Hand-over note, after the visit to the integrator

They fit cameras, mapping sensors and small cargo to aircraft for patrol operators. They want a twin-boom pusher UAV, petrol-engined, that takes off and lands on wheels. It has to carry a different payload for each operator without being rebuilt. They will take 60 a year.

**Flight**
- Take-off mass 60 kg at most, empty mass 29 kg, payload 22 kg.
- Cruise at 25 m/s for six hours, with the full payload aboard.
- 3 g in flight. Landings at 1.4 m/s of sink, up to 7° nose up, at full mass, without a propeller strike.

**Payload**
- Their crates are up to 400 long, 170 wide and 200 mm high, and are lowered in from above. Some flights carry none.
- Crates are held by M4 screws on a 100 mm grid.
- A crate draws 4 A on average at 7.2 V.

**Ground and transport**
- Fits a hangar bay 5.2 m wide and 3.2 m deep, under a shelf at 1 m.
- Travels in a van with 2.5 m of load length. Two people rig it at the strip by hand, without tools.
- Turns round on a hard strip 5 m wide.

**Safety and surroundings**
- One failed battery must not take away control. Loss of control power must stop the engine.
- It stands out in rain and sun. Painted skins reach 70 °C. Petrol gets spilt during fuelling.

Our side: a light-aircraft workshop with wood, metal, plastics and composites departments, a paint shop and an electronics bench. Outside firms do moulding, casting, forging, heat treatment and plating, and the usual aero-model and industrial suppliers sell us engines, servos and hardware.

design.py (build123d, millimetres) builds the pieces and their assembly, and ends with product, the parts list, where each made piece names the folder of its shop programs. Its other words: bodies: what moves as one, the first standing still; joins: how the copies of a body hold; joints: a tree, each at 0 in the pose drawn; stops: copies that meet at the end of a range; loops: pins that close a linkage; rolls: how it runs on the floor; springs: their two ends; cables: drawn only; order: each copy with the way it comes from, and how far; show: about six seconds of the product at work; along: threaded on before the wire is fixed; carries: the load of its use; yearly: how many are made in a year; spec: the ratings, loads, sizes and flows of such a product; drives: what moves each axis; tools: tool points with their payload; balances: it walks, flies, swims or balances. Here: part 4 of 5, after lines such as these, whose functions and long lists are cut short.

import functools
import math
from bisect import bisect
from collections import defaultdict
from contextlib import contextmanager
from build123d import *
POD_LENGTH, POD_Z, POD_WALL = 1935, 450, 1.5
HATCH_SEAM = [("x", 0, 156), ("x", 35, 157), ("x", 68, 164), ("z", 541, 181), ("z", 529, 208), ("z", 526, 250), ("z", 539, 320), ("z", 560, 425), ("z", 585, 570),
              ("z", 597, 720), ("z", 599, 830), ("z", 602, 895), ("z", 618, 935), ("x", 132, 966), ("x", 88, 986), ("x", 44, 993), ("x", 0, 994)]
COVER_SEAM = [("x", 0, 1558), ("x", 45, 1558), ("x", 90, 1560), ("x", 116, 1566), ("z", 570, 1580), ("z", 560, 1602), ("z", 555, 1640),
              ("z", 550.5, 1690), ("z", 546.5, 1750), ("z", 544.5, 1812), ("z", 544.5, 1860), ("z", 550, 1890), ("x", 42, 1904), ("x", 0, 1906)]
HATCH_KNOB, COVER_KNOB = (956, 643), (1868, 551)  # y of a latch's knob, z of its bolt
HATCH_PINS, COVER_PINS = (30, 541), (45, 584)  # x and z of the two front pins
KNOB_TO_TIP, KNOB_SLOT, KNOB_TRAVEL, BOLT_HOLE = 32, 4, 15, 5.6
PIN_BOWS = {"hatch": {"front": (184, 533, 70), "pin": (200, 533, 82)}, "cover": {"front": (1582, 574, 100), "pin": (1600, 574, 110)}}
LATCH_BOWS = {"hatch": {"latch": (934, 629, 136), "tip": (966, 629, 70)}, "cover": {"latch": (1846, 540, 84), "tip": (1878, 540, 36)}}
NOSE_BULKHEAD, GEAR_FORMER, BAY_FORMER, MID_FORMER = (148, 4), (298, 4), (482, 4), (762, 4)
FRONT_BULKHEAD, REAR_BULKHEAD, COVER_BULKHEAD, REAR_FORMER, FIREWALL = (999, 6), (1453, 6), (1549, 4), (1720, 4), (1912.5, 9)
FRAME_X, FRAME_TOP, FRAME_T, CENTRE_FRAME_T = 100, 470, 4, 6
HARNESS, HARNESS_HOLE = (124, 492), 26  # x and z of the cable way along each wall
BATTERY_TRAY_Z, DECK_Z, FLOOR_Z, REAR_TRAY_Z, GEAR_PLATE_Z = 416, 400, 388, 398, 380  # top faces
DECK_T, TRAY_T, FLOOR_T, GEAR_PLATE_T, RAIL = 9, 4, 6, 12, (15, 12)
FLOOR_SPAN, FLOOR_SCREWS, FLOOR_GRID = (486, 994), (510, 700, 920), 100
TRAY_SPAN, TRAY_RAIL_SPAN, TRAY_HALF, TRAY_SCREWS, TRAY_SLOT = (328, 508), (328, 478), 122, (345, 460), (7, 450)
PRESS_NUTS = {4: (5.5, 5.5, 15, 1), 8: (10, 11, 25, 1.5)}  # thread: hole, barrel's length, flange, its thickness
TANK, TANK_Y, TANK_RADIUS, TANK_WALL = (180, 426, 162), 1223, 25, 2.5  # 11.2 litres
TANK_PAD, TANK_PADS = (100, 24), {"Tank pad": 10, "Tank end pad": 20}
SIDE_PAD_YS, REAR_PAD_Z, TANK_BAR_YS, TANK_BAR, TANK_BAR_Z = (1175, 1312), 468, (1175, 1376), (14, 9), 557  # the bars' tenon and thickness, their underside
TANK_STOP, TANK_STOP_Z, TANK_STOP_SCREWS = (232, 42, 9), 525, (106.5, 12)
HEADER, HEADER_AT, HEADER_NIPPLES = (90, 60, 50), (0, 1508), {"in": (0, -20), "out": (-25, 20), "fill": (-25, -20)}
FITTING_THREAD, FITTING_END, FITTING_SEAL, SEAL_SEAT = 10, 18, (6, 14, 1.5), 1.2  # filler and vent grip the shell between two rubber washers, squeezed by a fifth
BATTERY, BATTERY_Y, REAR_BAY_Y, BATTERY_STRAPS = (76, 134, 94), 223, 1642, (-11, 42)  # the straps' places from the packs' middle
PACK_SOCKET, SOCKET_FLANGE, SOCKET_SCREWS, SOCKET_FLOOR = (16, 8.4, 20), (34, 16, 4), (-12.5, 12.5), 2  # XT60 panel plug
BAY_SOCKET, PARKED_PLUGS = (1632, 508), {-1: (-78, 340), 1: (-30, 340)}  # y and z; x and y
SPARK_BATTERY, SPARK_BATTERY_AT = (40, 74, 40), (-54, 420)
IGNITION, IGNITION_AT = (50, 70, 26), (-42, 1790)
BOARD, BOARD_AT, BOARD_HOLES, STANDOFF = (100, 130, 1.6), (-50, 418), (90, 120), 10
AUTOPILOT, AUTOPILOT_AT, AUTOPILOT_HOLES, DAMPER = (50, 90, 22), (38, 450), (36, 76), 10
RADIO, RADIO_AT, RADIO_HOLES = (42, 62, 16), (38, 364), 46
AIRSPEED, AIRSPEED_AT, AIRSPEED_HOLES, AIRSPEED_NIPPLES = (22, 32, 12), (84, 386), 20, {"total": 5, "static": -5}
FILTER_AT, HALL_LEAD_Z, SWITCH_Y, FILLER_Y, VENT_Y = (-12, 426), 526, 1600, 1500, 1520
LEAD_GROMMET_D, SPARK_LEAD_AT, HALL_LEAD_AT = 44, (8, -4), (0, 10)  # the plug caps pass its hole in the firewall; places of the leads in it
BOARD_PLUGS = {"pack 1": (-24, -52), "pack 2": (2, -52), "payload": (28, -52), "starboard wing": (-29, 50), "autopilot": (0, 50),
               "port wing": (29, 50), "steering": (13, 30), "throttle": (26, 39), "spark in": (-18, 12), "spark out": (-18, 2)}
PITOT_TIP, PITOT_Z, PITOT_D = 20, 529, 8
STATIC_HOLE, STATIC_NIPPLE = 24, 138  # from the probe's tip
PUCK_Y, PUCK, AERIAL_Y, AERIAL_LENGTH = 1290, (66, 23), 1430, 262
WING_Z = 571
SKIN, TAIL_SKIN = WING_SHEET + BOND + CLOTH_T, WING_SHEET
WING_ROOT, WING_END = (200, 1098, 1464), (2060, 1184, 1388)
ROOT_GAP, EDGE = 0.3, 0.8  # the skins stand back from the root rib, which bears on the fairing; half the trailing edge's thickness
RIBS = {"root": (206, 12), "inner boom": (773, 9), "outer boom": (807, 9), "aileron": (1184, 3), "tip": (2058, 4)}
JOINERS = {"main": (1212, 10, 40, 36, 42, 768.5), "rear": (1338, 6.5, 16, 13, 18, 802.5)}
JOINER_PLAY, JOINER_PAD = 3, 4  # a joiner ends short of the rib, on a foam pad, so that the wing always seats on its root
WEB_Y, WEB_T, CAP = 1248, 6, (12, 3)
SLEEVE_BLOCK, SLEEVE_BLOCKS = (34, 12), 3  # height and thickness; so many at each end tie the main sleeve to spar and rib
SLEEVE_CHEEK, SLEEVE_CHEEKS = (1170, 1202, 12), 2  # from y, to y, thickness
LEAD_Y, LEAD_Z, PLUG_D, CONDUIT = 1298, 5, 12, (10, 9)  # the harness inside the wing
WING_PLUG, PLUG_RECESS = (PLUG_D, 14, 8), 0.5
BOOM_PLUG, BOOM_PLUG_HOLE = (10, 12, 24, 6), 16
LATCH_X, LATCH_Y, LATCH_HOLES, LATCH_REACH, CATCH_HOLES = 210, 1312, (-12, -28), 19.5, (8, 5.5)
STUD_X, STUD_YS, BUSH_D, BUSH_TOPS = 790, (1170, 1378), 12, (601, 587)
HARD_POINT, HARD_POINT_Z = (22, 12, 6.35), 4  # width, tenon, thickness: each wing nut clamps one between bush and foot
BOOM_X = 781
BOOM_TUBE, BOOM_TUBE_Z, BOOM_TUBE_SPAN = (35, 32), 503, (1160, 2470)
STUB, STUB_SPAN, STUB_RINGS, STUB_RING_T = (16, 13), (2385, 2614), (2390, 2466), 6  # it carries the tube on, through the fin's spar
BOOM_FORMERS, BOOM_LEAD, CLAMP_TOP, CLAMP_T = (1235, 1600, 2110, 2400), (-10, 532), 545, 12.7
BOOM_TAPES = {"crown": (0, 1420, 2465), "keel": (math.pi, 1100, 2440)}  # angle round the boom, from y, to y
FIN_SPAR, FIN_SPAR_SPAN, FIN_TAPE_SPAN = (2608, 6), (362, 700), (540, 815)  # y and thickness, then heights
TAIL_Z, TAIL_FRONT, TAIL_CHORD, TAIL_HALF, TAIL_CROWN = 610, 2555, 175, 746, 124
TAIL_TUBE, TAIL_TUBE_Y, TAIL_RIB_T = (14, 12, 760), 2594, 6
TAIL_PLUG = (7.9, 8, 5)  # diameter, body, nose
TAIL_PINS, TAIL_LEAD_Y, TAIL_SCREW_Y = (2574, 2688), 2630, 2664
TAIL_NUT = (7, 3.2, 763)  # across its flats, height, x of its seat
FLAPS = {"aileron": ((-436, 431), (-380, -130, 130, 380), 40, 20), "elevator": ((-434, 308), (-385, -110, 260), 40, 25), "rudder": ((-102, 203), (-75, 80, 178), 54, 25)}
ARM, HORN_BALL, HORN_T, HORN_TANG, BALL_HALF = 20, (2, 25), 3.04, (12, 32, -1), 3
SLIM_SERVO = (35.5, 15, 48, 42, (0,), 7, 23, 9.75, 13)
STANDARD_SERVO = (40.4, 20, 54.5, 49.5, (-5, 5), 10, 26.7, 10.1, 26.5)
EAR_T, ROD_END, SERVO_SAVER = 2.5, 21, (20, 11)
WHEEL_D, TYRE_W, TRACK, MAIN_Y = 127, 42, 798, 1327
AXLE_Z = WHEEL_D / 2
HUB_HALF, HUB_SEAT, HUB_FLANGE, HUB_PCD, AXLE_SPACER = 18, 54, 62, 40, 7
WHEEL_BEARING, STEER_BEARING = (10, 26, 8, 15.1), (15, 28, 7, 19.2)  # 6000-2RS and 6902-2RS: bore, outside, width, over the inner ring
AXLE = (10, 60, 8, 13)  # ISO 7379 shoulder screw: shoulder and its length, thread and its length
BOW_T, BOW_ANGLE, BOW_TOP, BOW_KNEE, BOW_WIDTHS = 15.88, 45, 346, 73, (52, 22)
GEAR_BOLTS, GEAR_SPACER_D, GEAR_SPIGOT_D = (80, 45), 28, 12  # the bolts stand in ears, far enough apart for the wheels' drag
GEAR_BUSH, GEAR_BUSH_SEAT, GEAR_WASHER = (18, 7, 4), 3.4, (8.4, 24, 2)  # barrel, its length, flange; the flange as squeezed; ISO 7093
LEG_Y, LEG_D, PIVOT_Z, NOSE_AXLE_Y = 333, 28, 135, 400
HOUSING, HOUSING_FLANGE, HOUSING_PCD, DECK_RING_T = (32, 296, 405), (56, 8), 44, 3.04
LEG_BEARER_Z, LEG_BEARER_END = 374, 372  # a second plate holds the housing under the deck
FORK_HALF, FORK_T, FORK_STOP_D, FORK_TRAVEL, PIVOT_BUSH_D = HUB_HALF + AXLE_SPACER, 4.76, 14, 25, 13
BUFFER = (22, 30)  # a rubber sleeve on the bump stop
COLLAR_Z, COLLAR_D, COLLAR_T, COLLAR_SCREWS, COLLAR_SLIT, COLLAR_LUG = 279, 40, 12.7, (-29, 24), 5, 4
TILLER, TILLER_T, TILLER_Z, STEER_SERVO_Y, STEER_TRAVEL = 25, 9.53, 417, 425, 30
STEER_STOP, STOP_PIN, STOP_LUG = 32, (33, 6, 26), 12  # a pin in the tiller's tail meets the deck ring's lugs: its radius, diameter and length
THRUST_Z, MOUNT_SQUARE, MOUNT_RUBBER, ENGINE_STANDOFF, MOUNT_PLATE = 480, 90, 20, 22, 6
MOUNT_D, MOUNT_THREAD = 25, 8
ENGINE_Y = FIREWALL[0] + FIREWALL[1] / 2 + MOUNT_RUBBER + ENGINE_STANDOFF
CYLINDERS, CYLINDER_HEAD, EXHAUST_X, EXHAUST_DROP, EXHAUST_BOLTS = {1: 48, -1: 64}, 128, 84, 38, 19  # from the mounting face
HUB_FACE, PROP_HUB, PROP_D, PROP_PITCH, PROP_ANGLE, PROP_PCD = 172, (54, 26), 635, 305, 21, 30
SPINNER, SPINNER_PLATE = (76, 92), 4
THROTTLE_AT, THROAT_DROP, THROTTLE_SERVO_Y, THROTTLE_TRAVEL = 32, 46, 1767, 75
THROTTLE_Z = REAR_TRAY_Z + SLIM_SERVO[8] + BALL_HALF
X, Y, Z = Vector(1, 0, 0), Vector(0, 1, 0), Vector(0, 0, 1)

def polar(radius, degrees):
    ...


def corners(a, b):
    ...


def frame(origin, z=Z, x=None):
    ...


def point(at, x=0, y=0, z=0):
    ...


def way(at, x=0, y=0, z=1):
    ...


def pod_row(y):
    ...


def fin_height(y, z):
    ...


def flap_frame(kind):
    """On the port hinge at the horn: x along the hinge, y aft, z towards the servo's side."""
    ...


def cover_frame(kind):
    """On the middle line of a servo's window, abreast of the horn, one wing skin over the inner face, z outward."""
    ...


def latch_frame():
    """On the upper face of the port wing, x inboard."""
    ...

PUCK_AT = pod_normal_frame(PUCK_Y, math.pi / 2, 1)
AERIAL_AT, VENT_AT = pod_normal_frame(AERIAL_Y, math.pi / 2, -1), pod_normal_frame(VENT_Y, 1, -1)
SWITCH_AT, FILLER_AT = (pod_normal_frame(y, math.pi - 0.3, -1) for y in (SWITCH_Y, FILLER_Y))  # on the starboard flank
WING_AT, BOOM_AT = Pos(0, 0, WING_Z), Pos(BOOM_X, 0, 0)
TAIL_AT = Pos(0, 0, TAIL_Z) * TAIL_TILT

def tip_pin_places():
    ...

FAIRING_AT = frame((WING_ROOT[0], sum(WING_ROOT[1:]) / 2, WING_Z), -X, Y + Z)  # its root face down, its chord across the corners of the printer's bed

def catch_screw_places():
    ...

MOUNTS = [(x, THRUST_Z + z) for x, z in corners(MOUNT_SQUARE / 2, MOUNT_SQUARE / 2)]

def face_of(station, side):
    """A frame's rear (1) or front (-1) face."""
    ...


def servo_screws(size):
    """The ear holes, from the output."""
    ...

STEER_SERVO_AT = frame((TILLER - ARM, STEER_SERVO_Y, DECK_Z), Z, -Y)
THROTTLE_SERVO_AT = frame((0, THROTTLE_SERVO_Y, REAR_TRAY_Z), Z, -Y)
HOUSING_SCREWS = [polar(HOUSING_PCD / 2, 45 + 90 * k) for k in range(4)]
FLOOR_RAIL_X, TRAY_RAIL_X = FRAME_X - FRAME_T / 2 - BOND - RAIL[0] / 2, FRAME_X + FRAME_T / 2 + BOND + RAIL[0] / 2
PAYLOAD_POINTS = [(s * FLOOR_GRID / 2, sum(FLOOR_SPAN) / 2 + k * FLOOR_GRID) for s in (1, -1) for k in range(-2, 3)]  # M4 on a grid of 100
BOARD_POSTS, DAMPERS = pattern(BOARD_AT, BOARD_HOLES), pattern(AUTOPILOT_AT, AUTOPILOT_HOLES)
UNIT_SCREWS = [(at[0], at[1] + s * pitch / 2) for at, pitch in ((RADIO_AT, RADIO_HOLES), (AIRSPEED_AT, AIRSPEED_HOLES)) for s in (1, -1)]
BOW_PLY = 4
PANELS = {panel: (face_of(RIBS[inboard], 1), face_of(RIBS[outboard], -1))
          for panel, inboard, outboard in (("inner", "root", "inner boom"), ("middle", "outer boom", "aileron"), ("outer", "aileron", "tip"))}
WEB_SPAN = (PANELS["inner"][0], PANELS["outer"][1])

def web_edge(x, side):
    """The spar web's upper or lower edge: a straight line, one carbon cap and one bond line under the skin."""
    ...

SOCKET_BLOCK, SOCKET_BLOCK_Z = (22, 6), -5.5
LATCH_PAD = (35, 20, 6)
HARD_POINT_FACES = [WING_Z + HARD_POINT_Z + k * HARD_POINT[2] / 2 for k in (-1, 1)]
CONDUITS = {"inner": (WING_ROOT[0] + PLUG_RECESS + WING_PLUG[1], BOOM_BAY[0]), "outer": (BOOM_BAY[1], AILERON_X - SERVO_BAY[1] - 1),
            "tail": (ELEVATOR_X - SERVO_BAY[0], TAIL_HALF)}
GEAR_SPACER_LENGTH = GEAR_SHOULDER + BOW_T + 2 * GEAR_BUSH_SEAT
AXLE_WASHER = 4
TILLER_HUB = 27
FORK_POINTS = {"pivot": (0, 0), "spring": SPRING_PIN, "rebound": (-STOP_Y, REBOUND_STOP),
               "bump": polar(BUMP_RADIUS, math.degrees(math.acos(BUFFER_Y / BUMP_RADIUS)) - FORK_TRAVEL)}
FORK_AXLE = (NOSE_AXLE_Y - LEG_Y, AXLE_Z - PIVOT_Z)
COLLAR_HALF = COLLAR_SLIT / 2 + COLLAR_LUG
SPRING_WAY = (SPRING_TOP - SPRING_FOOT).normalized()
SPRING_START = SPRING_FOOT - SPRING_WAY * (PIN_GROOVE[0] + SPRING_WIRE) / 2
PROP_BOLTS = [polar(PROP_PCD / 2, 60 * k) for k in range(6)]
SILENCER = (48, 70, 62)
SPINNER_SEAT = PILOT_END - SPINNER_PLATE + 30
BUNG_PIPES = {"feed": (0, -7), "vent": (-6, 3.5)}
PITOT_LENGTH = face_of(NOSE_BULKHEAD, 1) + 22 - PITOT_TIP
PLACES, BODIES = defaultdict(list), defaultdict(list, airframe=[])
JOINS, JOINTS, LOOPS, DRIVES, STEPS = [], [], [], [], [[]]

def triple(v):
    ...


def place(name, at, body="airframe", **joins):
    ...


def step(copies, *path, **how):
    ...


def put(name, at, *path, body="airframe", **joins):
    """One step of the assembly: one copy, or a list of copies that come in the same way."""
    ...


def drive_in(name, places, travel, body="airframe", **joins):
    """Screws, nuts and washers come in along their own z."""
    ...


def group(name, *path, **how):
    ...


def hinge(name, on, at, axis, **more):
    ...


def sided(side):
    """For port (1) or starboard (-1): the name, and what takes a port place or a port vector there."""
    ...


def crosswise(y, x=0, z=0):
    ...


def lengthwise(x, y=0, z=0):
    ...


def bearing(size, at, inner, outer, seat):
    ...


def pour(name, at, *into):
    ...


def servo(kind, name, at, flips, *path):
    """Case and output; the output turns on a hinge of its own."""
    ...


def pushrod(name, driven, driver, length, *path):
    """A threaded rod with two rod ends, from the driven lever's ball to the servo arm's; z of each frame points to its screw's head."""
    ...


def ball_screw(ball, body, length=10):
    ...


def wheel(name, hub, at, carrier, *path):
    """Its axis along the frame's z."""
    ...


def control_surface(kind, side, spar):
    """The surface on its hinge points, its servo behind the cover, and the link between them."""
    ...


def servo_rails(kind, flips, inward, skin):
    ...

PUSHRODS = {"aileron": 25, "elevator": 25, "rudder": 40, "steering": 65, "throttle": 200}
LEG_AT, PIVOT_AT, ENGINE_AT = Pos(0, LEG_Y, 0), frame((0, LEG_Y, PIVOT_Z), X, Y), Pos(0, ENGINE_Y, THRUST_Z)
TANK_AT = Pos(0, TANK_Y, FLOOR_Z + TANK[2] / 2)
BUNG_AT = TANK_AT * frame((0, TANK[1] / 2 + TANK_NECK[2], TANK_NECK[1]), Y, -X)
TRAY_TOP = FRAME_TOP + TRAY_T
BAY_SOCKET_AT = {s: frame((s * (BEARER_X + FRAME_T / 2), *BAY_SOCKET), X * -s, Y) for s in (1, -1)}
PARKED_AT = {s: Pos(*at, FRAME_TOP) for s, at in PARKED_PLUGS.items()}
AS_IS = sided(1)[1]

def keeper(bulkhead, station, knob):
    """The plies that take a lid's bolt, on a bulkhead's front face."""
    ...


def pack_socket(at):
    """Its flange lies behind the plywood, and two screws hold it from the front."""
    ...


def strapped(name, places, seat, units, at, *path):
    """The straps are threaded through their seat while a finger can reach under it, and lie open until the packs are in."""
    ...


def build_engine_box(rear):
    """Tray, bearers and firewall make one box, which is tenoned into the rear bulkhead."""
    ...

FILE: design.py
def build_pod():
    """The frames are slotted together, laid in the lower shell and closed in by the upper one."""
    belly = put("Lower shell", Location())
    lower = put("Lower lining", Location(), Z * 120, glue=put("Lower core", Location(), Z * 120, glue=belly))
    drive_in("Rod aerial", [AERIAL_AT], 20)
    drive_in("Nut M10x1", [AERIAL_AT * Pos(0, 0, -POD_WALL - 0.08 - 5)], -20)
    for name, at in (("Fuel filler", FILLER_AT), ("Fuel vent", VENT_AT)):
        within = at * frame((0, 0, -POD_WALL), -Z)
        drive_in("Sealing washer", [at], 10)
        drive_in(name, [at * Pos(0, 0, SEAL_SEAT)], 22)
        for piece, height in (("Sealing washer", 0), ("Washer M6", SEAL_SEAT), ("Nut M6x0.75", SEAL_SEAT + 1.6)):
            drive_in(piece, [within * Pos(0, 0, height)], 20)
    drive_in("Ignition switch", [SWITCH_AT * Pos(0, 0, -POD_WALL - 0.08)], -25)
    drive_in("Nut M6x0.75", [SWITCH_AT], 20)
    with group("frames", Z * 400):
        front = put("Front bulkhead", crosswise(FRONT_BULKHEAD[0]))
        keeper(front, FRONT_BULKHEAD, HATCH_KNOB)
        with group("centre box", Y * 20):
            gear_plate = put("Gear plate", Pos(0, MAIN_Y, GEAR_PLATE_Z - GEAR_PLATE_T / 2))
            drive_in("Press nut M8", [Pos(x, MAIN_Y + y, GEAR_PLATE_Z) for x, y in corners(*GEAR_BOLTS)], 15, press=gear_plate)
            centre = [put("Centre frame", lengthwise(FRAME_X), X * 20, glue=[gear_plate, front, lower])]
            bars = put("Tank bar", [Pos(0, y, TANK_BAR_Z + TANK_BAR[1] / 2) for y in TANK_BAR_YS], X * -20, glue=centre)
            centre += [put("Centre frame", lengthwise(-FRAME_X), X * -20, glue=[gear_plate, front, lower, *bars])]
        tank_floor = put("Tank floor", Pos(0, 0, FLOOR_Z - TRAY_T / 2), Y * 460, glue=[*centre, front])
        for y, bar in zip(TANK_BAR_YS, bars):
            put("Tank pad", frame((0, y, TANK_BAR_Z), -Z, X), Z * -40, glue=bar)
        for s, side in zip((1, -1), centre):
            drive_in("Tank pad", [frame((s * (FRAME_X - CENTRE_FRAME_T / 2), y, TANK_AT.position.Z), X * -s, Z) for y in SIDE_PAD_YS], 30, glue=side)
        rear = put("Rear bulkhead", crosswise(REAR_BULKHEAD[0]), Y * 20, glue=[*centre, tank_floor])
        drive_in("Tank end pad", [crosswise(face_of(REAR_BULKHEAD, -1), 0, REAR_PAD_Z)], 30, glue=rear)
        sides = put("Front frame", [lengthwise(s * FRAME_X) for s in (1, -1)], Y * -20, glue=[front, lower])
        formers = [put(name, crosswise(station[0]), Z * -260, glue=sides) for name, station in (("Bay former", BAY_FORMER), ("Mid former", MID_FORMER))]
        with group("nose deck", Y * -200):
            deck = put("Nose deck", Pos(0, 0, DECK_Z - DECK_T / 2), glue=[*sides, formers[0]])
            with group("steering housing", Z * -20):
                housing = put("Steering housing", LEG_AT)
                bearing(6902, LEG_AT * Pos(0, 0, HOUSING[2] - STEER_BEARING[2]), "steering", "airframe", housing)
                put("Steering spacer", LEG_AT * Pos(0, 0, HOUSING[1] + STEER_BEARING[2]), Z * -110, body="steering")
                bearing(6902, LEG_AT * frame((0, 0, HOUSING[1] + STEER_BEARING[2]), -Z), "steering", "airframe", housing)
            put("Deck ring", LEG_AT * Pos(0, 0, DECK_Z + DECK_RING_T / 2), Z * 15)
            drive_in("Screw M4x20", [LEG_AT * Pos(x, y, DECK_Z + DECK_RING_T) for x, y in HOUSING_SCREWS], 24)
            put("Leg bearer", Pos(0, 0, LEG_BEARER_Z - DECK_T / 2), Z * -90, glue=[*sides, housing])
            motor = servo("Standard", "steering", STEER_SERVO_AT, AS_IS, Z * 35)
            drive_in("Tapping screw 2.9x9.5", [STEER_SERVO_AT * Pos(x, y, EAR_T) for x, y in servo_screws(STANDARD_SERVO)], 12)
        DRIVES.append({"joint": "steering", "by": motor, "rated": 2.8, "peak": 7.1, "speed": 300})
        gear_former = put("Gear former", crosswise(GEAR_FORMER[0]), Y * -20, glue=[*sides, deck, "Leg bearer-1"])
        battery_tray = put("Battery tray", Pos(0, 0, BATTERY_TRAY_Z - TRAY_T / 2), Y * -20, glue=[gear_former, lower])
        nose = put("Nose bulkhead", crosswise(NOSE_BULKHEAD[0]), Y * -20, glue=battery_tray)
        for s, side in zip((1, -1), sides):
            put("Floor rail", Pos(s * FLOOR_RAIL_X, sum(FLOOR_SPAN) / 2, FLOOR_Z - FLOOR_T - RAIL[1] / 2), Z * 120, glue=[side, formers[1]])
            put("Tray rail", Pos(s * TRAY_RAIL_X, sum(TRAY_RAIL_SPAN) / 2, FRAME_TOP - RAIL[1] / 2), Z * 30, glue=side)
        cover_bulkhead, rear_former, firewall = build_engine_box(rear)
        tapes = [put(f"{sided(s)[0]} pod tape", Location(), X * s * 30, glue=lower) for s in (1, -1)]
    ribs = [nose, gear_former, *formers, front, rear, cover_bulkhead, rear_former, firewall]
    JOINS.extend([copy, lower, "glue"] for copy in ribs)
    with group("upper shell", Z * 250):
        back = put("Upper shell", Location(), glue=belly)
        upper = put("Upper lining", Location(), Z * -250, glue=[put("Upper core", Location(), Z * -250, glue=back), *ribs, *centre, *tapes])
        for which in ("Hatch", "Cover"):
            put(f"{which} seal", Location(), Z * 30, glue=put(f"{which} rebate", Location(), Z * -250, glue=upper))
        drive_in("GNSS antenna", [PUCK_AT], 20)
        drive_in("Nut M10x1", [PUCK_AT * Pos(0, 0, -POD_WALL - 0.08 - 5)], -15)
    put("Pitot tube", frame((0, PITOT_TIP, PITOT_Z), Y, X), Y * 160, Z * 150, glue=[nose, back])
    sleeves = [put(f"Pod {which} sleeve", lengthwise(-WING_ROOT[0], y, WING_Z + z), X * 420, glue=centre) for which, (y, z, *_) in JOINERS.items()]
    for side in (1, -1):
        Side, flips, _ = sided(side)
        with group(f"{Side.lower()} fairing", X * side * 100):
            fairing = put(f"{Side} root fairing", flips(FAIRING_AT), glue=[back, *sleeves])
            put("Socket", flips(frame((WING_ROOT[0], LEAD_Y, WING_Z + LEAD_Z), -X)), X * side * 20, glue=fairing)
            drive_in("Catch plate", [flips(latch_frame() * Pos(LATCH_REACH, 0, 0), "y")], 10)
            drive_in("Tapping screw 2.9x9.5", [flips(at) for at in catch_screw_places()], 12)


def build_gear():
    across = lambda x, y=0, z=0, s=1: PIVOT_AT * Pos(y, z, s * x) * Rot(90 - 90 * s, 0, 0)  # z points to port, or to starboard where s is -1
    with group("nose leg", Z * -130):
        leg = put("Nose leg", LEG_AT, body="steering")
        put("Pivot bush", across(0.2 - FORK_HALF), X * 45, body="steering", press=leg)
        with group("fork", X * -60):
            put("Fork plate", across(-FORK_HALF - FORK_T / 2), body="rocker")
            for name, which in (("Fork pin", ("pivot", "spring")), ("Fork stop", ("rebound", "bump"))):
                drive_in(name, [across(-FORK_HALF, *FORK_POINTS[k]) for k in which], 10, "rocker")
            drive_in("Buffer", [across(-BUFFER[1] / 2, *FORK_POINTS["bump"])], 45, "rocker", glue="Fork stop-2")
            drive_in("Button screw M5x12", [across(FORK_HALF + FORK_T, *p, -1) for p in FORK_POINTS.values()], 15, "rocker")
        put("Nose spring", frame(SPRING_START, SPRING_WAY, SPRING_WAY.cross(X)), SPRING_WAY * -1.5, X * 45, body="steering")
        drive_in("Axle spacer", [across(-FORK_HALF, *FORK_AXLE)], 60, "rocker")
        wheels = [wheel("nose wheel", "Nose hub half", across(0, *FORK_AXLE), "rocker", X * 60)]
        drive_in("Axle spacer", [across(HUB_HALF, *FORK_AXLE)], 15, "rocker")
        drive_in("Fork plate", [across(FORK_HALF + FORK_T / 2)], 15, "rocker")
        drive_in("Button screw M5x12", [across(FORK_HALF + FORK_T, *p) for p in FORK_POINTS.values()], 15, "rocker")
        drive_in("Axle", [across(FORK_HALF + FORK_T, *FORK_AXLE)], 80, "rocker")
        drive_in("Washer M10", [across(FORK_HALF + FORK_T, *FORK_AXLE, -1)], 20, "rocker")
        drive_in("Lock nut M8", [across(FORK_HALF + FORK_T + 2, *FORK_AXLE, -1)], 15, "rocker")
        for s in (1, -1):
            put("Spring collar", LEG_AT * frame((0, 0, COLLAR_Z), Z * s, X * s), X * s * 25, body="steering")
        for name, s, travel in (("Screw M4x20", 1, 25), ("Lock nut M4", -1, 12)):
            drive_in(name, [LEG_AT * frame((s * COLLAR_HALF, y, COLLAR_Z), X * s) for y in COLLAR_SCREWS], travel, "steering")
    put("Tiller spacer", LEG_AT * Pos(0, 0, HOUSING[2]), Z * 20, body="steering")
    with group("tiller", Z * 30):
        tiller = put("Tiller", LEG_AT * Pos(0, 0, TILLER_Z + TILLER_T / 2), body="steering")
        put("Dowel 6x26", LEG_AT * Pos(-STOP_PIN[0], 0, TILLER_Z + TILLER_T - STOP_PIN[2]), Z * -15, body="steering", press=tiller)
    for name, side, travel in (("Screw M4x35", 1, 37), ("Lock nut M4", -1, 10)):
        drive_in(name, [frame((0, LEG_Y + side * TILLER_HUB / 2, TILLER_Z + TILLER_T / 2), Y * side)], travel, "steering")
    hinge("steering", "airframe", (0, LEG_Y, DECK_Z), Z, range=[-STEER_STOP, STEER_STOP])
    hinge("rocker", "steering", PIVOT_AT.position, X, range=[0, FORK_TRAVEL])
    balls = [Pos(TILLER, y, TILLER_Z + TILLER_T + BALL_HALF) for y in (LEG_Y, STEER_SERVO_Y)]
    pushrod("steering", *balls, PUSHRODS["steering"], Z * 20)
    ball_screw(balls[0], "steering")
    ball_screw(balls[1], "steering servo")
    bolts = lambda z: [frame((x, MAIN_Y + y, z), -Z) for x, y in corners(*GEAR_BOLTS)]
    seat = GEAR_PLATE_Z - GEAR_PLATE_T
    with group("main bow", Z * -30):
        bow = put("Main bow", Pos(0, MAIN_Y, 0))
        drive_in("Gear bush", [at * Rot(180, 0, 0) for at in bolts(BOW_TOP)], 12, press=bow)
        drive_in("Gear bush", bolts(BOW_TOP - BOW_T), 12, press=bow)
        drive_in("Gear spacer", bolts(seat), -30)
    drive_in("Gear washer", bolts(seat - GEAR_SPACER_LENGTH), 10)
    drive_in("Screw M8x55", bolts(seat - GEAR_SPACER_LENGTH - GEAR_WASHER[2]), 60)
    for side in (1, -1):
        axle = lambda x, s=1: frame((side * (TRACK / 2 + x), MAIN_Y, AXLE_Z), X * side * s)
        drive_in("Axle", [axle(-HUB_HALF - AXLE_SPACER - BOW_T, -1)], 80)
        drive_in("Axle spacer", [axle(-HUB_HALF - AXLE_SPACER)], 60)
        wheels.append(wheel(sided(side)[0].lower() + " wheel", "Hub half", axle(0), "airframe", X * side * 60))
        drive_in("Axle washer", [axle(HUB_HALF)], 20)
        drive_in("Lock nut M8", [axle(HUB_HALF + AXLE_WASHER)], 20)
    return wheels


def build_cabin():
    """Tank, payload floor, avionics and batteries go in through the hatch."""
    with group("tank", Y * -490, Z * 320):
        drive_in("Tank bung", [BUNG_AT], 35, press=put("Fuel tank", TANK_AT))
    stop_y = face_of(FRONT_BULKHEAD, -1) - TANK_STOP[2]
    with group("tank stop", Y * -80, Z * 200):
        stop = put("Tank stop", crosswise(stop_y + TANK_STOP[2] / 2, 0, TANK_STOP_Z))
        drive_in("Tank end pad", [frame((0, stop_y + TANK_STOP[2], TANK_STOP_Z - (TANK_STOP[1] - TANK_PAD[1]) / 2), Y, X)], 20, glue=stop)
    put("Tapping screw 2.9x16", [crosswise(stop_y, x, TANK_STOP_Z + z) for x, z in corners(*TANK_STOP_SCREWS)], Y * -80, Z * 200)
    with group("payload floor", Z * 60, Y * -30, Z * 260):
        floor = put("Payload floor", Pos(0, 0, FLOOR_Z - FLOOR_T / 2))
        drive_in("Press nut M4", [frame((*p, FLOOR_Z - FLOOR_T), -Z) for p in PAYLOAD_POINTS], 10, press=floor)
    drive_in("Tapping screw 2.9x16", [Pos(s * FLOOR_RAIL_X, y, FLOOR_Z) for s in (1, -1) for y in FLOOR_SCREWS], 18)
    strapped("Spark battery strap", [Pos(*SPARK_BATTERY_AT, DECK_Z - DECK_T)], "Nose deck-1", "Spark battery", [Pos(*SPARK_BATTERY_AT, DECK_Z)], Z * 280)
    with group("avionics", Z * 220):
        put("Avionics tray", Pos(0, 0, TRAY_TOP - TRAY_T / 2))
        for at in PARKED_AT.values():
            pack_socket(at)
        drive_in("Board standoff", [Pos(*p, TRAY_TOP) for p in BOARD_POSTS], 10)
        with group("autopilot", Z * 10):
            put("Autopilot", Pos(*AUTOPILOT_AT, TRAY_TOP + DAMPER))
            drive_in("Damper", [Pos(*p, TRAY_TOP) for p in DAMPERS], -10)
        put("Data radio", Pos(*RADIO_AT, TRAY_TOP), Z * 10)
        put("Airspeed sensor", Pos(*AIRSPEED_AT, TRAY_TOP), Z * 10)
        drive_in("Screw M3x8", [frame((*p, FRAME_TOP), -Z) for p in BOARD_POSTS + DAMPERS + UNIT_SCREWS], 10)
        put("Power board", Pos(*BOARD_AT, TRAY_TOP + STANDOFF), Z * 10)
        drive_in("Screw M3x6", [Pos(*p, TRAY_TOP + STANDOFF + BOARD[2]) for p in BOARD_POSTS], 10)
    drive_in("Tapping screw 2.9x13", [Pos(s * TRAY_RAIL_X, y, TRAY_TOP) for s in (1, -1) for y in TRAY_SCREWS], 15)
    strapped("Battery strap", [Pos(0, BATTERY_Y + k, BATTERY_TRAY_Z - TRAY_T) for k in BATTERY_STRAPS], "Battery tray-1",
             "Battery", [Pos(s * (BATTERY[0] / 2 + 0.5), BATTERY_Y, BATTERY_TRAY_Z) for s in (1, -1)], Z * 13, Y * 34, Z * 220)


def build_engine():
    shaft = ENGINE_AT * frame((0, HUB_FACE, 0), Y, (polar(1, 90 + PROP_ANGLE)[0], 0, polar(1, 90 + PROP_ANGLE)[1]))
    balls = [frame((ARM, ENGINE_Y + THROTTLE_AT, THROTTLE_Z), -Z), Pos(ARM, THROTTLE_SERVO_Y, THROTTLE_Z)]
    pushrod("throttle", *balls, PUSHRODS["throttle"], Y * 260)
    ball_screw(balls[1], "throttle servo")
    drive_in("Split grommet", [frame((0, face_of(FIREWALL, 1), THRUST_Z), Y, -X)], 15, press="Firewall-1")
    drive_in("Engine standoff", [frame((x, ENGINE_Y - ENGINE_STANDOFF, z), Y) for x, z in MOUNTS], 20)
    motor = [place("Engine", ENGINE_AT), place("Crankshaft", shaft, "propeller")]
    step([*motor, place("Throttle", Pos(0, ENGINE_Y + THROTTLE_AT, THROTTLE_Z), "throttle")], Y * 60)
    drive_in("Screw M6x35", [frame((x, ENGINE_Y + MOUNT_PLATE, z), Y) for x, z in MOUNTS], 37)
    ball_screw(balls[0], "throttle")
    for side, y in CYLINDERS.items():
        flange = ENGINE_AT * Pos(side * EXHAUST_X, y, -EXHAUST_DROP)
        drive_in("Silencer", [flange], -20)
        drive_in("Screw M5x70", [flange * frame((0, k * EXHAUST_BOLTS, -SILENCER[2]), -Z) for k in (1, -1)], 75)
        drive_in("Plug cap", [ENGINE_AT * frame((side * CYLINDER_HEAD, y, 0), X * side, -Y)], 25, press=motor[0])
    top = SPINNER_PLATE + PROP_HUB[1]
    for name, z in (("Spinner back plate", 0), ("Propeller", SPINNER_PLATE), ("Propeller washer", top)):
        drive_in(name, [shaft * Pos(0, 0, z)], 55, "propeller")
    drive_in("Screw M5x45", [shaft * Pos(*p, top + SPINNER_PLATE) for p in PROP_BOLTS], 50, "propeller")
    drive_in("Spinner", [shaft * Pos(0, 0, SPINNER_PLATE)], 55, "propeller")
    drive_in("Screw M5x40", [shaft * Pos(0, 0, SPINNER_PLATE + SPINNER_SEAT)], 55, "propeller")
    hinge("propeller", "airframe", shaft.position, Y)
    hinge("throttle", "airframe", (0, ENGINE_Y + THROTTLE_AT, THROTTLE_Z), Z, range=[-THROTTLE_TRAVEL / 2, THROTTLE_TRAVEL / 2])
    DRIVES.append({"joint": "propeller", "by": motor, "rated": 10, "peak": 12, "speed": 45000})


TAIL_PLUG_AT = lengthwise(BOOM_X - fin_height(TAIL_LEAD_Y, TAIL_Z), TAIL_LEAD_Y, TAIL_Z)
BOOM_PLUG_AT = Pos(STUD_X, LEAD_Y, WING_Z - 14)


def build_wing(side):
    Side, flips, _ = sided(side)
    name, out = Side.lower() + " wing", X * side
    latch = lambda x=0, z=0: flips(latch_frame() * Pos(x, 0, z), "y")
    station = lambda x, y=0, z=0: flips(lengthwise(x, y, WING_Z + z))
    rib = lambda which, *path, **joins: put(f"{which.capitalize()} rib", flips(lengthwise(RIBS[which][0], 0, WING_Z), "z"), *path, **joins)
    with group(name, out * 620):
        belly = put(f"{Side} lower skin", flips(WING_AT))
        lower = put(f"{Side} lower lining", flips(WING_AT), Z * 30, glue=belly)
        servo_rails("aileron", flips, Z, lower)
        with group(name + " frame", Z * 60):
            web = put("Spar web", flips(crosswise(WEB_Y, 0, WING_Z), "z"))
            with group(name + " boom ribs", Z * 70):
                inner = rib("inner boom", glue=[web, lower])
                points = put("Hard point", [flips(Pos(STUD_X, y, WING_Z + HARD_POINT_Z)) for y in STUD_YS], out * 20, glue=inner)
                seat = put("Socket block", flips(Pos(STUD_X, LEAD_Y, WING_Z + SOCKET_BLOCK_Z)), out * 20, glue=inner)
                outer = rib("outer boom", out * 20, glue=[web, lower, *points, seat])
            root, middle, tip = (rib(which, Z * 70, glue=[web, lower]) for which in ("root", "aileron", "tip"))
            ties = []
            for beside, x, s in ((root, PANELS["inner"][0], 1), (inner, PANELS["inner"][1], -1)):
                for k in range(SLEEVE_BLOCKS):
                    at = lengthwise(x + s * ((k + 1) * (SLEEVE_BLOCK[1] + 0.05) - SLEEVE_BLOCK[1] / 2), 0, WING_Z)
                    ties += [put("Sleeve block", flips(at, "z"), Y * -30, glue=[web, ties[-1] if k else beside])]
            cheeks = []
            for k in range(SLEEVE_CHEEKS):
                at = lengthwise(PANELS["inner"][1] - (k + 1) * (SLEEVE_CHEEK[2] + 0.05) + SLEEVE_CHEEK[2] / 2, 0, WING_Z)
                cheeks += [put("Sleeve cheek", flips(at, "z"), out * -20, glue=[lower, cheeks[-1] if k else inner])]
            caps = {}
            for k in (1, -1):
                start, end = (Vector(x, WEB_Y, WING_Z + web_edge(x, k)) for x in WEB_SPAN)
                caps[k] = put("Spar cap", flips(frame((start + end) / 2, (end - start).cross(Y) * k, end - start)), Z * k * 30, glue=[web] + [lower] * (k < 0))
            for which, (y, z, *_, reach) in JOINERS.items():
                put(f"{which.title()} joiner pad", station(reach - JOINER_PAD, y, z), out * -620, glue=inner if which == "main" else outer)
                put(f"Wing {which} sleeve", station(WING_ROOT[0] + ROOT_GAP, y, z), out * -620, glue=[root] + (ties + cheeks if which == "main" else [inner]))
            put("Outer conduit", station(CONDUITS["outer"][0], LEAD_Y, LEAD_Z), out * -1400, glue=[outer, middle])
            put("Inner conduit", station(CONDUITS["inner"][0], LEAD_Y, LEAD_Z), out * -620, glue=inner)
            put("Plug", flips(frame((WING_ROOT[0] + PLUG_RECESS, LEAD_Y, WING_Z + LEAD_Z), -X)), out * -20, glue=root)
            put("Boom socket", flips(BOOM_PLUG_AT), Z * 40, glue=seat)
            lap = put(f"{Side} wing tape", flips(WING_AT), Y * -30, glue=lower)
        spar = put("Aileron spar", flips(flap_frame("aileron"), "z"), Z * 30, glue=lower)
        cores = [pour(f"{Side} {panel} foam", flips(WING_AT), lower, web) for panel in PANELS]
        with group(name + " top", Z * 50):
            back = put(f"{Side} upper skin", flips(WING_AT), glue=belly)
            upper = put(f"{Side} upper lining", flips(WING_AT), Z * -50, glue=[back, lap, spar, caps[1], root, inner, outer, middle, tip, cheeks[0], *cores])
            drive_in("Latch pad", [latch(sum(LATCH_HOLES) / 2, -SKIN - 0.15 - LATCH_PAD[2] / 2)], -30, glue=upper)
        for bush, y, held in zip(("Front boom bush", "Rear boom bush"), STUD_YS, points):
            put(bush, flips(Pos(STUD_X, y, HARD_POINT_FACES[1])), Z * 40, glue=held)
            put("Boom foot", flips(Pos(STUD_X, y, CLAMP_TOP)), Z * -40, glue=held)
        pins = put("Dowel 6x30", [station(WING_END[0] - 8, y, z) for y, z in tip_pin_places()], out * 15, glue=tip)
        put(f"{Side} wing tip", flips(WING_AT), out * 30, glue=[*pins, tip])
        control_surface("aileron", side, spar)
    step([place(f"Latch {part}", latch()) for part in ("base", "lever", "bail")], way(latch(), 2.5, 0, 0.2), way(latch()) * 15)
    drive_in("Tapping screw 2.9x9.5", [latch(x, 1.5) for x in LATCH_HOLES], 22)
    drive_in("Boom plug", [flips(BOOM_PLUG_AT)], -15)


def build_boom(side):
    Side, flips, _ = sided(side)
    name, out = Side.lower() + " boom", X * side
    with group(name, out * 30):
        inner = put(f"{Side} boom inner half", flips(BOOM_AT))
        servo_rails("rudder", flips, out, inner)
        laps = [put("Fin tape", flips(BOOM_AT), out * 30, glue=inner)]
        along = lambda y: flips(frame((BOOM_X, y, BOOM_TUBE_Z), Y))
        across = lambda y: flips(crosswise(y, BOOM_X, BOOM_TUBE_Z), "z")
        with group(name + " tube", out * 60):
            tube = put("Boom tube", along(BOOM_TUBE_SPAN[0]))
            threaded = sorted([*((y, f"Boom former {k + 1}") for k, y in enumerate(BOOM_FORMERS)), *((y, "Boom saddle") for y in STUD_YS)])
            ribs = [copy for y, piece in threaded if "former" in (copy := put(piece, across(y), Y * (BOOM_TUBE_SPAN[1] + 15 - y), glue=tube))]
            with group(name + " stub", Y * 100):
                stub = put("Boom stub", along(STUB_SPAN[0]))
                for y in STUB_RINGS:
                    put("Stub ring", across(y), Y * (STUB_SPAN[1] + 10 - y), glue=[stub, tube])
            with group(name + " fin frame", Y * 20):
                ribs += [put("Fin spar", flips(crosswise(FIN_SPAR[0], BOOM_X), "z"), glue=stub)]
                fin_rib = put("Fin rib", flips(frame((BOOM_X, 0, TAIL_Z), Z, Y), "z"), out * 30, glue=ribs[-1])
            laps += [put(f"{which.title()} tape", flips(BOOM_AT), Z * 20 * math.cos(seam), glue=inner) for which, (seam, *_) in BOOM_TAPES.items()]
        spar = put("Rudder spar", flips(flap_frame("rudder"), "z"), out * 30, glue=inner)
        JOINS.extend([copy, inner, "glue"] for copy in [*ribs, fin_rib])
        put(f"{Side} boom outer half", flips(BOOM_AT), out * 50, glue=[inner, spar, fin_rib, *ribs, *laps])
        put("Tail socket", flips(TAIL_PLUG_AT), out * -15, glue=fin_rib)
        for length, y in zip(STUDS, STUD_YS):
            drive_in(f"Stud M6x{length}", [flips(Pos(STUD_X, y, CLAMP_TOP - 12 + length))], 35)
        control_surface("rudder", side, spar)
    drive_in("Button screw M4x35", [flips(lengthwise(BOOM_X + fin_height(TAIL_SCREW_Y, TAIL_Z) + 0.1, TAIL_SCREW_Y, TAIL_Z))], 40)


STUDS = (80, 65)

def build_tailplane():
    lower, up = put("Tailplane lower skin", TAIL_AT), way(TAIL_AT)
    for side in (1, -1):
        servo_rails("elevator", sided(side)[1], up, lower)
    reach = TAIL_TUBE[2]
    with group("tailplane frame", up * 30):
        tube = put("Tailplane tube", TAIL_AT * lengthwise(-reach, TAIL_TUBE_Y))
        ribs = [put("Tailplane rib", TAIL_AT * lengthwise(s * (TAIL_HALF - TAIL_RIB_T / 2)), X * s * 30, glue=[tube, lower]) for s in (1, -1)]
        for side, rib in zip((1, -1), ribs):
            put("Tail conduit", sided(side)[1](TAIL_AT * lengthwise(CONDUITS["tail"][0], TAIL_LEAD_Y)), X * side * 430, glue=rib)
        lap = put("Tailplane tape", TAIL_AT, way(TAIL_AT, 0, -30, 0), glue=lower)
    spar = put("Elevator spar", flap_frame("elevator"), up * 30, glue=lower)
    core = pour("Tailplane foam", TAIL_AT, lower, tube)
    put("Tailplane upper skin", TAIL_AT, up * 30, glue=[lower, lap, spar, core, *ribs])
    for side, rib in zip((1, -1), ribs):
        Side, flips, _ = sided(side)
        with group(f"{Side.lower()} tailplane end", X * side * 20):
            end = put(f"{Side} tailplane end", flips(Pos(TAIL_HALF, TAIL_FRONT, TAIL_Z)), glue=[tube, rib])
            drive_in("Nut M4", [flips(frame((TAIL_NUT[2], TAIL_SCREW_Y, TAIL_Z), -X, Y))], 25, glue=end)
            drive_in("Dowel 6x30", [flips(lengthwise(BOOM_X - 25.5, y, TAIL_Z)) for y in TAIL_PINS], 25, glue=end)
            drive_in("Tail plug", [flips(TAIL_PLUG_AT)], 15, glue=end)
        control_surface("elevator", side, spar)


def build_lid(which, shell, bows, pins, knob, draw):
    """Its pins go into the bulkhead in front, and it swings down with the bolt drawn, which then shoots into its keeper."""
    front = {"hatch": HATCH_SEAM, "cover": COVER_SEAM}[which][0][2]
    with group(which, draw, Z * 150, turn={"at": triple((0, front, pod_row(front)[1])), "axis": [1, 0, 0], "angle": 10}):
        lid = put(shell, Location())
        bow = lambda name, station, *path: put(f"{which.title()} {name} bow", crosswise(station[0]), *path, glue=lid)
        ribs = [bow(name, station, Z * -150) for name, station in (PIN_BOWS[which] | bows).items()]
        heads = [frame((s * pins[0], PIN_BOWS[which]["pin"][0] + BOW_PLY / 2 + 1, pins[1]), -Y) for s in (1, -1)]
        put("Dowel 6x60", heads, Y * 62, glue=ribs[:2])
        with group(which + " latch", Z * -60):
            rib = bow("latch", LATCH_BOWS[which]["latch"])
            barrel = place("Hatch latch", Pos(0, *knob), glue=rib)
            step([barrel, place("Hatch bolt", Pos(0, *knob), which + " bolt")], Y * 20)
            JOINS.append([bow("tip", LATCH_BOWS[which]["tip"], Y * 35), barrel, "glue"])
    JOINTS.append({"name": which + " bolt", "type": "slide", "on": "airframe", "moves": which + " bolt",
                   "at": triple((0, *knob)), "axis": [0, -1, 0], "range": [0, KNOB_TRAVEL]})


build_pod()
WHEELS = build_gear()
build_cabin()
build_engine()
for which, (y, z, *_, reach) in JOINERS.items():
    put(f"{which.title()} joiner", lengthwise(JOINER_PLAY - reach, y, WING_Z + z), X * (reach + WING_ROOT[0] + 20))
for side in (1, -1):
    build_wing(side)
with group("tail unit", Z * -90):
    build_tailplane()
    for side in (1, -1):
        build_boom(side)
drive_in("Wing nut", [Pos(s * STUD_X, y, z) * Rot(0, 0, 35) for s in (1, -1) for y, z in zip(STUD_YS, BUSH_TOPS)], 20)
build_lid("hatch", "Hatch", {"bay": BAY_FORMER, "mid": MID_FORMER}, HATCH_PINS, HATCH_KNOB, Vector(0, 24, 18))
build_lid("cover", "Rear cover", {"mid": REAR_FORMER}, COVER_PINS, COVER_KNOB, Vector(0, 28, 8))


# ---------------------------------------------------------------- cables and hoses
def run(d, finish, *points):
    """Straight runs with bends of three and a half diameters."""
    points = [Vector(p) for p in points]
    through = [(points[0], points[1] - points[0])]
    for a, b, c in zip(points, points[1:], points[2:]):
        bend = 3.5 * d * max(math.tan(math.radians((b - a).get_angle(c - b)) / 2), 0.5)
        reach = min(bend, 0.49 * (b - a).length * (1 + (a is points[0])), 0.49 * (c - b).length * (1 + (c is points[-1])))
        through += [(b + (a - b).normalized() * reach, b - a), (b + (c - b).normalized() * reach, c - b)]
    through.append((points[-1], points[-1] - points[-2]))
    return {"d": d, "finish": finish, "through": [["airframe", triple(p), triple(v.normalized())] for p, v in through]}


wire, hose = functools.partial(run, 3, "black rubber"), functools.partial(run, 5, "#d9c85a plastic")


def on_board(plug, height=30):
    """Up out of one of the power board's plugs."""
    foot = Vector(*BOARD_AT, TRAY_TOP + STANDOFF + BOARD[2]) + Vector(BOARD_PLUGS[plug])
    return foot, foot + Z * height


def aft(side, x, z, end):
    """Along the pod's wall, from behind the avionics tray through the main bulkheads."""
    return [(side * (HARNESS[0] + x), y, HARNESS[1] + z) for y in (TRAY_SPAN[1] + 60, end)]


def wing_leads(side):
    Side, _, turn = sided(side)
    lead = lambda *points: wire(*(turn(Vector(p)) for p in points))
    root, level = WING_ROOT[0], WING_Z + LEAD_Z
    aileron, elevator, rudder = (cover_frame(kind) for kind in FLAPS)
    def down_the_boom(k):
        x, z, plug = BOOM_X + BOOM_LEAD[0] + 2 * k, BOOM_LEAD[1], point(BOOM_PLUG_AT, z=-BOOM_PLUG[2])
        slack = [(plug.X, LEAD_Y, z - 10), (x + 9 + 2 * k, 1272, z - 8), (x, 1250, z)]
        return [plug, *slack, (x, 1115, z), (BOOM_X + 2 * k, 1115, BOOM_TUBE_Z)]
    foot, top = on_board(Side.lower() + " wing", 36)
    return [
        # power board to the socket in the root fairing
        run(5, "black rubber", foot, top, (side * HARNESS[0], TRAY_SPAN[1], top.Z), *aft(side, 0, 6, LEAD_Y),
            (side * HARNESS[0], LEAD_Y, level), (side * (root - WING_PLUG[1]), LEAD_Y, level)),
        # root plug to the aileron's servo
        lead((CONDUITS["inner"][0], LEAD_Y - 2, level), (CONDUITS["outer"][1] + 6, LEAD_Y - 2, level), point(aileron, 49, -8, -12), point(aileron, 39, -8, -12)),
        # root plug to the socket for the boom
        lead((CONDUITS["inner"][0], LEAD_Y + 1, level + 2), (STUD_X, LEAD_Y + 1, level + 2), point(BOOM_PLUG_AT, y=1, z=BOOM_PLUG[1])),
        # boom plug to the rudder's servo
        lead(*down_the_boom(-1), (BOOM_X - 2, 2644, BOOM_TUBE_Z), (BOOM_X - 2, 2644, TAIL_Z + 15),
             point(rudder, 33, -42, -9), point(rudder, 33, -SLIM_SERVO[0] / 2, -9)),
        # boom plug to the tail socket, and tail plug to the elevator's servo
        lead(*down_the_boom(1), (BOOM_X + 2, TAIL_LEAD_Y + 3, BOOM_TUBE_Z), (BOOM_X + 3.5, TAIL_LEAD_Y, TAIL_Z), point(TAIL_PLUG_AT, z=TAIL_PLUG[1])),
        lead(point(TAIL_PLUG_AT, z=-TAIL_PLUG[1]), point(TAIL_AT, CONDUITS["tail"][0] - 2, TAIL_LEAD_Y), point(elevator, -6, 8, -12), point(elevator, 9, 8, -12)),
    ]


def power_leads():
    rear, (x, y) = BATTERY_Y + BATTERY[1] / 2, TRAY_SLOT
    return [
        # both packs to the power board; for charging, their plugs are moved from the board to the charger
        *(run(6, "red rubber", (s * BATTERY[0] / 2, rear, 492), (s * BATTERY[0] / 2, rear + 24, 492), (s * BATTERY[0] / 2, rear + 24, 540), *on_board(plug, 54)[::-1])
          for s, plug in ((-1, "pack 1"), (1, "pack 2"))),
        # each socket of the rear bay to its plug, which is parked in front of the power board
        *(run(6, "red rubber", point(at, z=-PACK_SOCKET[2] / 2), (s * (HARNESS[0] - 6), *BAY_SOCKET), *((s * (HARNESS[0] - 7), v, HARNESS[1] - 1) for v in (1560, 960)),
              (s * 112, 700, 480), (s * 112, 470, 480), (s * 120, 410, 524), (s * 120, PARKED_PLUGS[s][1], 524), (*PARKED_PLUGS[s], 524), point(PARKED_AT[s], z=SOCKET_FLOOR))
          for s, at in BAY_SOCKET_AT.items()),
        # power board, down through the tray, to the steering servo
        wire(*on_board("steering"), (x, y - 6, on_board("steering")[1].Z), (x, y - 6, 450), (62, 400, 445), (62, 400, 380),
             (point(STEER_SERVO_AT).X, 392, 380), point(STEER_SERVO_AT, STANDARD_SERVO[7], 0, -20)),
        # power board, round the corner of a full-length crate, to the throttle servo
        wire(*on_board("throttle", 26), (0, TRAY_SPAN[1], 512), (90, TRAY_SPAN[1] + 19, 493), *aft(1, 0, -2, 1570), (98, 1690, 440), (96, 1760, 434),
             point(THROTTLE_SERVO_AT, -22, 45, 5), point(THROTTLE_SERVO_AT, -22, SLIM_SERVO[1] / 2, 5)),
    ]


def spark_leads():
    (pack_x, pack_y), (x, y), z = SPARK_BATTERY_AT, IGNITION_AT, REAR_TRAY_Z + IGNITION[2] / 2
    front, rear, up = y - IGNITION[1] / 2, y + IGNITION[1] / 2, (TRAY_SLOT[0], TRAY_SLOT[1] + 6)
    switch = lambda lug: [point(SWITCH_AT, lug, 0, -POD_WALL - reach) for reach in (15, 30)]
    return [
        # spark battery to the power board, on to the hand switch, and on to the ignition unit
        wire((pack_x, pack_y + SPARK_BATTERY[1] / 2, 430), (pack_x, 472, 430), (*up, 450), (*up, on_board("spark in")[1].Z), *on_board("spark in")[::-1]),
        wire(*on_board("spark out", 22), (-HARNESS[0], 470, 500), *aft(-1, 0, -5, 1575), *switch(-4)[::-1]),
        wire(*switch(4), (-97, 1660, z + 26), (-94, 1748, z + 26), (-66, 1746, z + 22), (x, 1736, z), (x, front, z)),
        # ignition unit to both plug caps
        *(run(6, "grey rubber", (x + 8 * s - 6, rear, z + 4), (x + 8 * s - 6, rear + 18, z + 4), *((s * SPARK_LEAD_AT[0], v, THRUST_Z + SPARK_LEAD_AT[1]) for v in (1886, 1942)),
              *((s * (CYLINDER_HEAD + 30), v, THRUST_Z) for v in (1950, ENGINE_Y + cylinder - 30))) for s, cylinder in CYLINDERS.items()),
        # ignition unit to the Hall sensor
        wire((x + 18, rear - 12, REAR_TRAY_Z + IGNITION[2]), (x + 18, rear - 12, 470), *((0, v, THRUST_Z + HALL_LEAD_AT[1]) for v in (1870, 1934)), (0, 1938, HALL_LEAD_Z),
             (0, ENGINE_Y + 85, HALL_LEAD_Z), (0, ENGINE_Y + 85, THRUST_Z + 33)),
    ]


def sensor_leads():
    pilot, radio, sensor = (Vector(*at, TRAY_TOP) for at in (AUTOPILOT_AT, RADIO_AT, AIRSPEED_AT))
    into = lambda x, y, rise: [pilot + Vector(x, y, DAMPER + AUTOPILOT[2] + z) for z in (rise, 0)]
    nipple = lambda name: [sensor + Vector(AIRSPEED_NIPPLES[name], -AIRSPEED[1] / 2 - reach, 7) for reach in (32, 8)]
    out_of = lambda at, size: [at + Vector(0, size[1] / 4, z) for z in (size[2], DAMPER + AUTOPILOT[2] + 14)]
    return [
        # power board (with both 5 V feeds), radio, airspeed sensor and GNSS puck to the autopilot
        run(5, "grey rubber", *on_board("autopilot", 44), *into(-8, -18, 24)),
        wire(*out_of(radio, RADIO), *into(0, -36, 14)),
        wire(*out_of(sensor, AIRSPEED), *into(16, -27, 14)),
        wire(point(PUCK_AT, z=-12), (0, PUCK_Y - 1, 607), (0, 1150, 607), (60, 1092, 578), (HARNESS[0] + 6, 1092, 578), *aft(1, 6, 0, 1092)[::-1], *into(0, 25, 24)),
        # aerial to the radio
        wire(point(AERIAL_AT, z=-12), (0, AERIAL_Y, 376), (0, 1472, 376), (100, 1485, 385), *aft(1, 0, -8, 1490)[::-1],
             radio + Vector(80, -10, 10), radio + Vector(RADIO[0] / 2, -10, 10)),
        # total and static pressure from the probe, past the packs, to the airspeed sensor
        run(5, "clear", (0, PITOT_TIP + PITOT_LENGTH, PITOT_Z), (0, 192, PITOT_Z), (90, 240, 522), (100, 305, 523), *nipple("total")),
        run(5, "clear", (PITOT_D / 2 + 8, PITOT_TIP + STATIC_NIPPLE, PITOT_Z), (40, PITOT_TIP + STATIC_NIPPLE, PITOT_Z), (84, 205, 517), (88, 305, 516), *nipple("static")),
    ]


def fuel_hoses():
    x, z = FILTER_AT
    pipe = lambda name, *reach: [point(BUNG_AT, *BUNG_PIPES[name], out) for out in reach]
    header = lambda name, *rise: [Vector(*HEADER_AT, REAR_TRAY_Z + HEADER[2] + up) + Vector(HEADER_NIPPLES[name]) for up in rise]
    rear, floor, roof = TANK_Y + TANK[1] / 2, FLOOR_Z + TANK_WALL + 4, FLOOR_Z + TANK[2] - TANK_WALL - 3
    return [
        # inside the tank: the weighted pickup lies on the floor, on a hose long enough to follow the fuel, and the vent rises to the roof
        hose(*pipe("feed", -30, -230), (0, rear - 218, floor), (0, rear - 60, floor)),
        hose(*pipe("vent", -30, -57), (6, rear - 45, roof)),
        # tank to header; header to filter, outside the rear bay; filter to carburettor
        hose(*pipe("feed", 14, 40), *header("in", 8)),
        hose(*header("out", 8, 28), (-62, 1516, 478), (-97, 1516, 474), (-97, 1606, 470), (-97, 1745, 455), (-60, 1790, 446), (x, 1858, z), (x, FIREWALL[0] - 32, z)),
        hose((x, FIREWALL[0] + 20, z), (x, ENGINE_Y + THROTTLE_AT - 26, z)),
        # filler to header; the vent loops over the tank's top and leaves through the belly
        hose(*header("fill", 8, 28), (-70, 1494, 472), point(FILLER_AT, z=-50), point(FILLER_AT, z=SEAL_SEAT - FITTING_END)),
        hose(*pipe("vent", 14, 34), (10, 1484, 585), (100, VENT_Y, 575), (104, VENT_Y, 440), point(VENT_AT, z=-34), point(VENT_AT, z=SEAL_SEAT - FITTING_END)),
    ]


# ---------------------------------------------------------------- what each piece is
PAINT, BLACK = "#a9b8c6 paint", "black anodised"
PIECES = {}
BOTH = ("Port", "Starboard")


def made(material, finish, *names):
    PIECES.update({name: {"folder": name.lower().replace(" ", "_"), "material": material, "finish": finish} for name in names})


def bought(what, *names, **facts):
    PIECES.update({name: {"bought": what, **facts} for name in names})


def thread(d, pitch, start, end, male=False):
    return {"male": male, "d": d, "pitch": pitch, "from": triple(start), "to": triple(end)}


def unit_holes(pitch):
    return [(0, s * pitch / 2) for s in (1, -1)]


def floor_threads(holes):
    return [thread(3, 0.5, (*p, 0), (*p, 6)) for p in holes]


made("PET", PAINT, "Lower shell", "Upper shell", "Hatch", "Rear cover")
made("PC", PAINT, "Tailplane upper skin", "Tailplane lower skin",
     *(f"{side} {part}" for side in BOTH for part in ("upper skin", "lower skin", "boom outer half", "boom inner half")))
made("PETG", PAINT, *(f"{side} {part}" for side in BOTH for part in ("wing tip", "root fairing", "tailplane end")))
made("ASA", "black plastic", *(f"{side} servo cover" for side in BOTH))
made("cedar", PAINT, *(f"{side} {kind}" for side in BOTH for kind in FLAPS))
made("spruce", "spruce", "Floor rail", "Tray rail", *(f"{kind.title()} spar" for kind in FLAPS))
made("plywood", "birch", "Nose bulkhead", "Gear former", "Bay former", "Mid former", "Front bulkhead", "Rear bulkhead", "Cover bulkhead", "Rear former", "Firewall",
     "Front frame", "Centre frame", "Battery tray", "Nose deck", "Payload floor", "Avionics tray", "Gear plate", "Tank floor", "Rear tray",
     "Leg bearer", "Engine bearer", "Tank bar", "Tank stop", "Bolt keeper", *(name for name in PLACES if name.startswith(("Hatch", "Cover")) and name.endswith(" bow")), "Sleeve block", "Sleeve cheek",
     "Spar web", *(f"{which.capitalize()} rib" for which in RIBS), "Socket block", "Latch pad", *(f"Boom former {k + 1}" for k in range(len(BOOM_FORMERS))),
     "Stub ring", "Fin rib", "Fin spar", "Tailplane rib", "Servo rail")
made("HDPE", "white plastic", "Fuel tank")
made("aluminium 7075-T6", "#1d2a33 paint", "Main bow")
made("aluminium 7075-T6", BLACK, "Nose leg")
made("aluminium 6061-T6", BLACK, "Fork plate", "Fork stop", "Steering housing", "Horn")
made("aluminium 6061-T6", "aluminium", "Boom saddle", "Hard point", "Boom foot", "Front boom bush", "Rear boom bush", "Gear spacer", "Axle spacer", "Axle washer",
     "Hub spacer", "Hub half", "Tiller", "Tiller spacer", "Steering spacer", "Deck ring", "Spring collar", "Engine standoff")
PIECES["Nose hub half"] = PIECES["Hub half"] | {"finish": BLACK}
made("stainless steel 303", "stainless steel", "Fork pin")
made("phosphor bronze", "bronze", "Pivot bush")
made("spring steel", "zinc steel", "Nose spring")
made("FR4", "green plastic", "Power board")

STANDARDS = {"Screw": "ISO4762", "Button screw": "ISO7380", "Tapping screw": "TAPPING", "Lock nut": "ISO10511", "Nut": "ISO4035", "Washer": "ISO7089",
             "Dowel": "ISO2338", "Stud": "ROD"}
for name in PLACES:
    *kind, size = name.split()
    if " ".join(kind) in STANDARDS:
        bought(f"{STANDARDS[' '.join(kind)]} {size}", name)
for length in PUSHRODS.values():
    bought(f"ROD M3x{length}", f"Pushrod {length}")
for size, rings in {6000: (13, 6), 6902: (11, 5)}.items():  # greased for life, with a rubber seal on each side
    for ring, grams in zip(("outer", "inner"), rings):
        bought(f"BEARING {size}-2RS", f"Bearing {size} {ring} ring", material="steel", grams=grams)
bought("ISO4035 M3", "Nut M3 thin")
bought("ISO4032 M2", "Nut M2")
bought("ISO4032 M4", "Nut M4")
bought("shoulder screw 10 x 60, M8, ISO 7379, 12.9", "Axle", material="alloy steel 12.9", finish="blackened steel", grams=51,
       threads=[thread(AXLE[2], 1.25, Z * -AXLE[1], Z * -(AXLE[1] + AXLE[3]), True)])
bought("self-locking wing nut M6 with nylon insert, span 33, steel", "Wing nut", material="steel", finish="blackened steel", grams=8.9,
       threads=[thread(6, 1, (0, 0, 0), Z * 8)])
for d, (_, length, flange, thick) in PRESS_NUTS.items():
    bought(f"ribbed press-in nut M{d} for plywood, flange {flange}", f"Press nut M{d}", material="steel", finish="zinc steel", grams=round(d * d / 8, 1),
           threads=[thread(d, {4: 0.7, 8: 1.25}[d], Z * -length, Z * thick)])
bought("brass board pillar M3 x 10, tapped through", "Board standoff", material="brass", finish="brass", grams=1.6, threads=[thread(3, 0.5, (0, 0, 0), Z * STANDOFF)])
bought("rubber buffer mount 25 x 20 M6, stud 18 mm and hole tapped 8 deep", "Rubber mount", material="rubber", finish="black rubber", grams=28,
       threads=[thread(6, 1, (0, 0, 0), Z * -18, True), thread(6, 1, Z * MOUNT_RUBBER, Z * (MOUNT_RUBBER - MOUNT_THREAD))])
bought("silicone damper 10 x 10 M3, stud and tapped hole", "Damper", material="silicone", finish="blue rubber", grams=2,
       threads=[thread(3, 0.5, (0, 0, 0), Z * 4.5), thread(3, 0.5, Z * DAMPER, Z * (DAMPER + 5), True)])


def arm_thread(size):
    return thread(3, 0.5, (0, ARM, size[8]), (0, ARM, size[8] - 3))


def unit(what, material, finish, parts):
    """A bought unit: the grams of each of its parts, and their threads."""
    for name, (grams, *threads) in parts.items():
        bought(what, name, material=material, finish=finish, grams=grams, **({"threads": threads} if threads else {}))


EXHAUST_STUDS = [Vector(s * EXHAUST_X, y + k * EXHAUST_BOLTS, -EXHAUST_DROP) for s, y in CYLINDERS.items() for k in (1, -1)]
unit("ball link M3 for pushrods, bore 3, steel", "steel", "blackened steel",
     {"Rod end": (4.5, thread(3, 0.5, X * ROD_END, X * (ROD_END - 10))), "Rod end ball": (1.5,)})
unit("pinned hinge point 4.5 mm, nylon with a steel pin", "PA6", "white plastic", {"Hinge fork": (0.5,), "Hinge tongue": (0.4,)})
unit("slim wing servo 15 mm, digital, steel gears 300:1, magnetic encoder, sealed, 8.4 V 2 A, 2.4 N m, with arm and keyed plug", "aluminium", BLACK,
     {"Slim servo": (38,), "Slim servo output": (4, arm_thread(SLIM_SERVO))})
unit("brushless servo 40 x 20, digital, steel gears 380:1, sealed, 8.4 V 6 A, 6.8 N m, with keyed plug and an arm on a servo saver that gives at 6 N m", "aluminium", BLACK,
     {"Standard servo": (85,), "Standard servo output": (18, arm_thread(STANDARD_SERVO))})
unit("adjustable over-centre toggle latch 60 mm with threaded spring-wire bail and safety catch, stainless", "stainless steel", "blackened steel",
     {"Latch base": (6,), "Latch lever": (9,), "Latch bail": (3,)})
PIECES["Latch bail"] |= {"material": "stainless spring steel 301", "flexible": True}
unit(f"sprung hatch latch, bolt 5 mm, stroke {KNOB_TRAVEL}", "stainless steel", "stainless steel", {"Hatch latch": (9,), "Hatch bolt": (10,)})
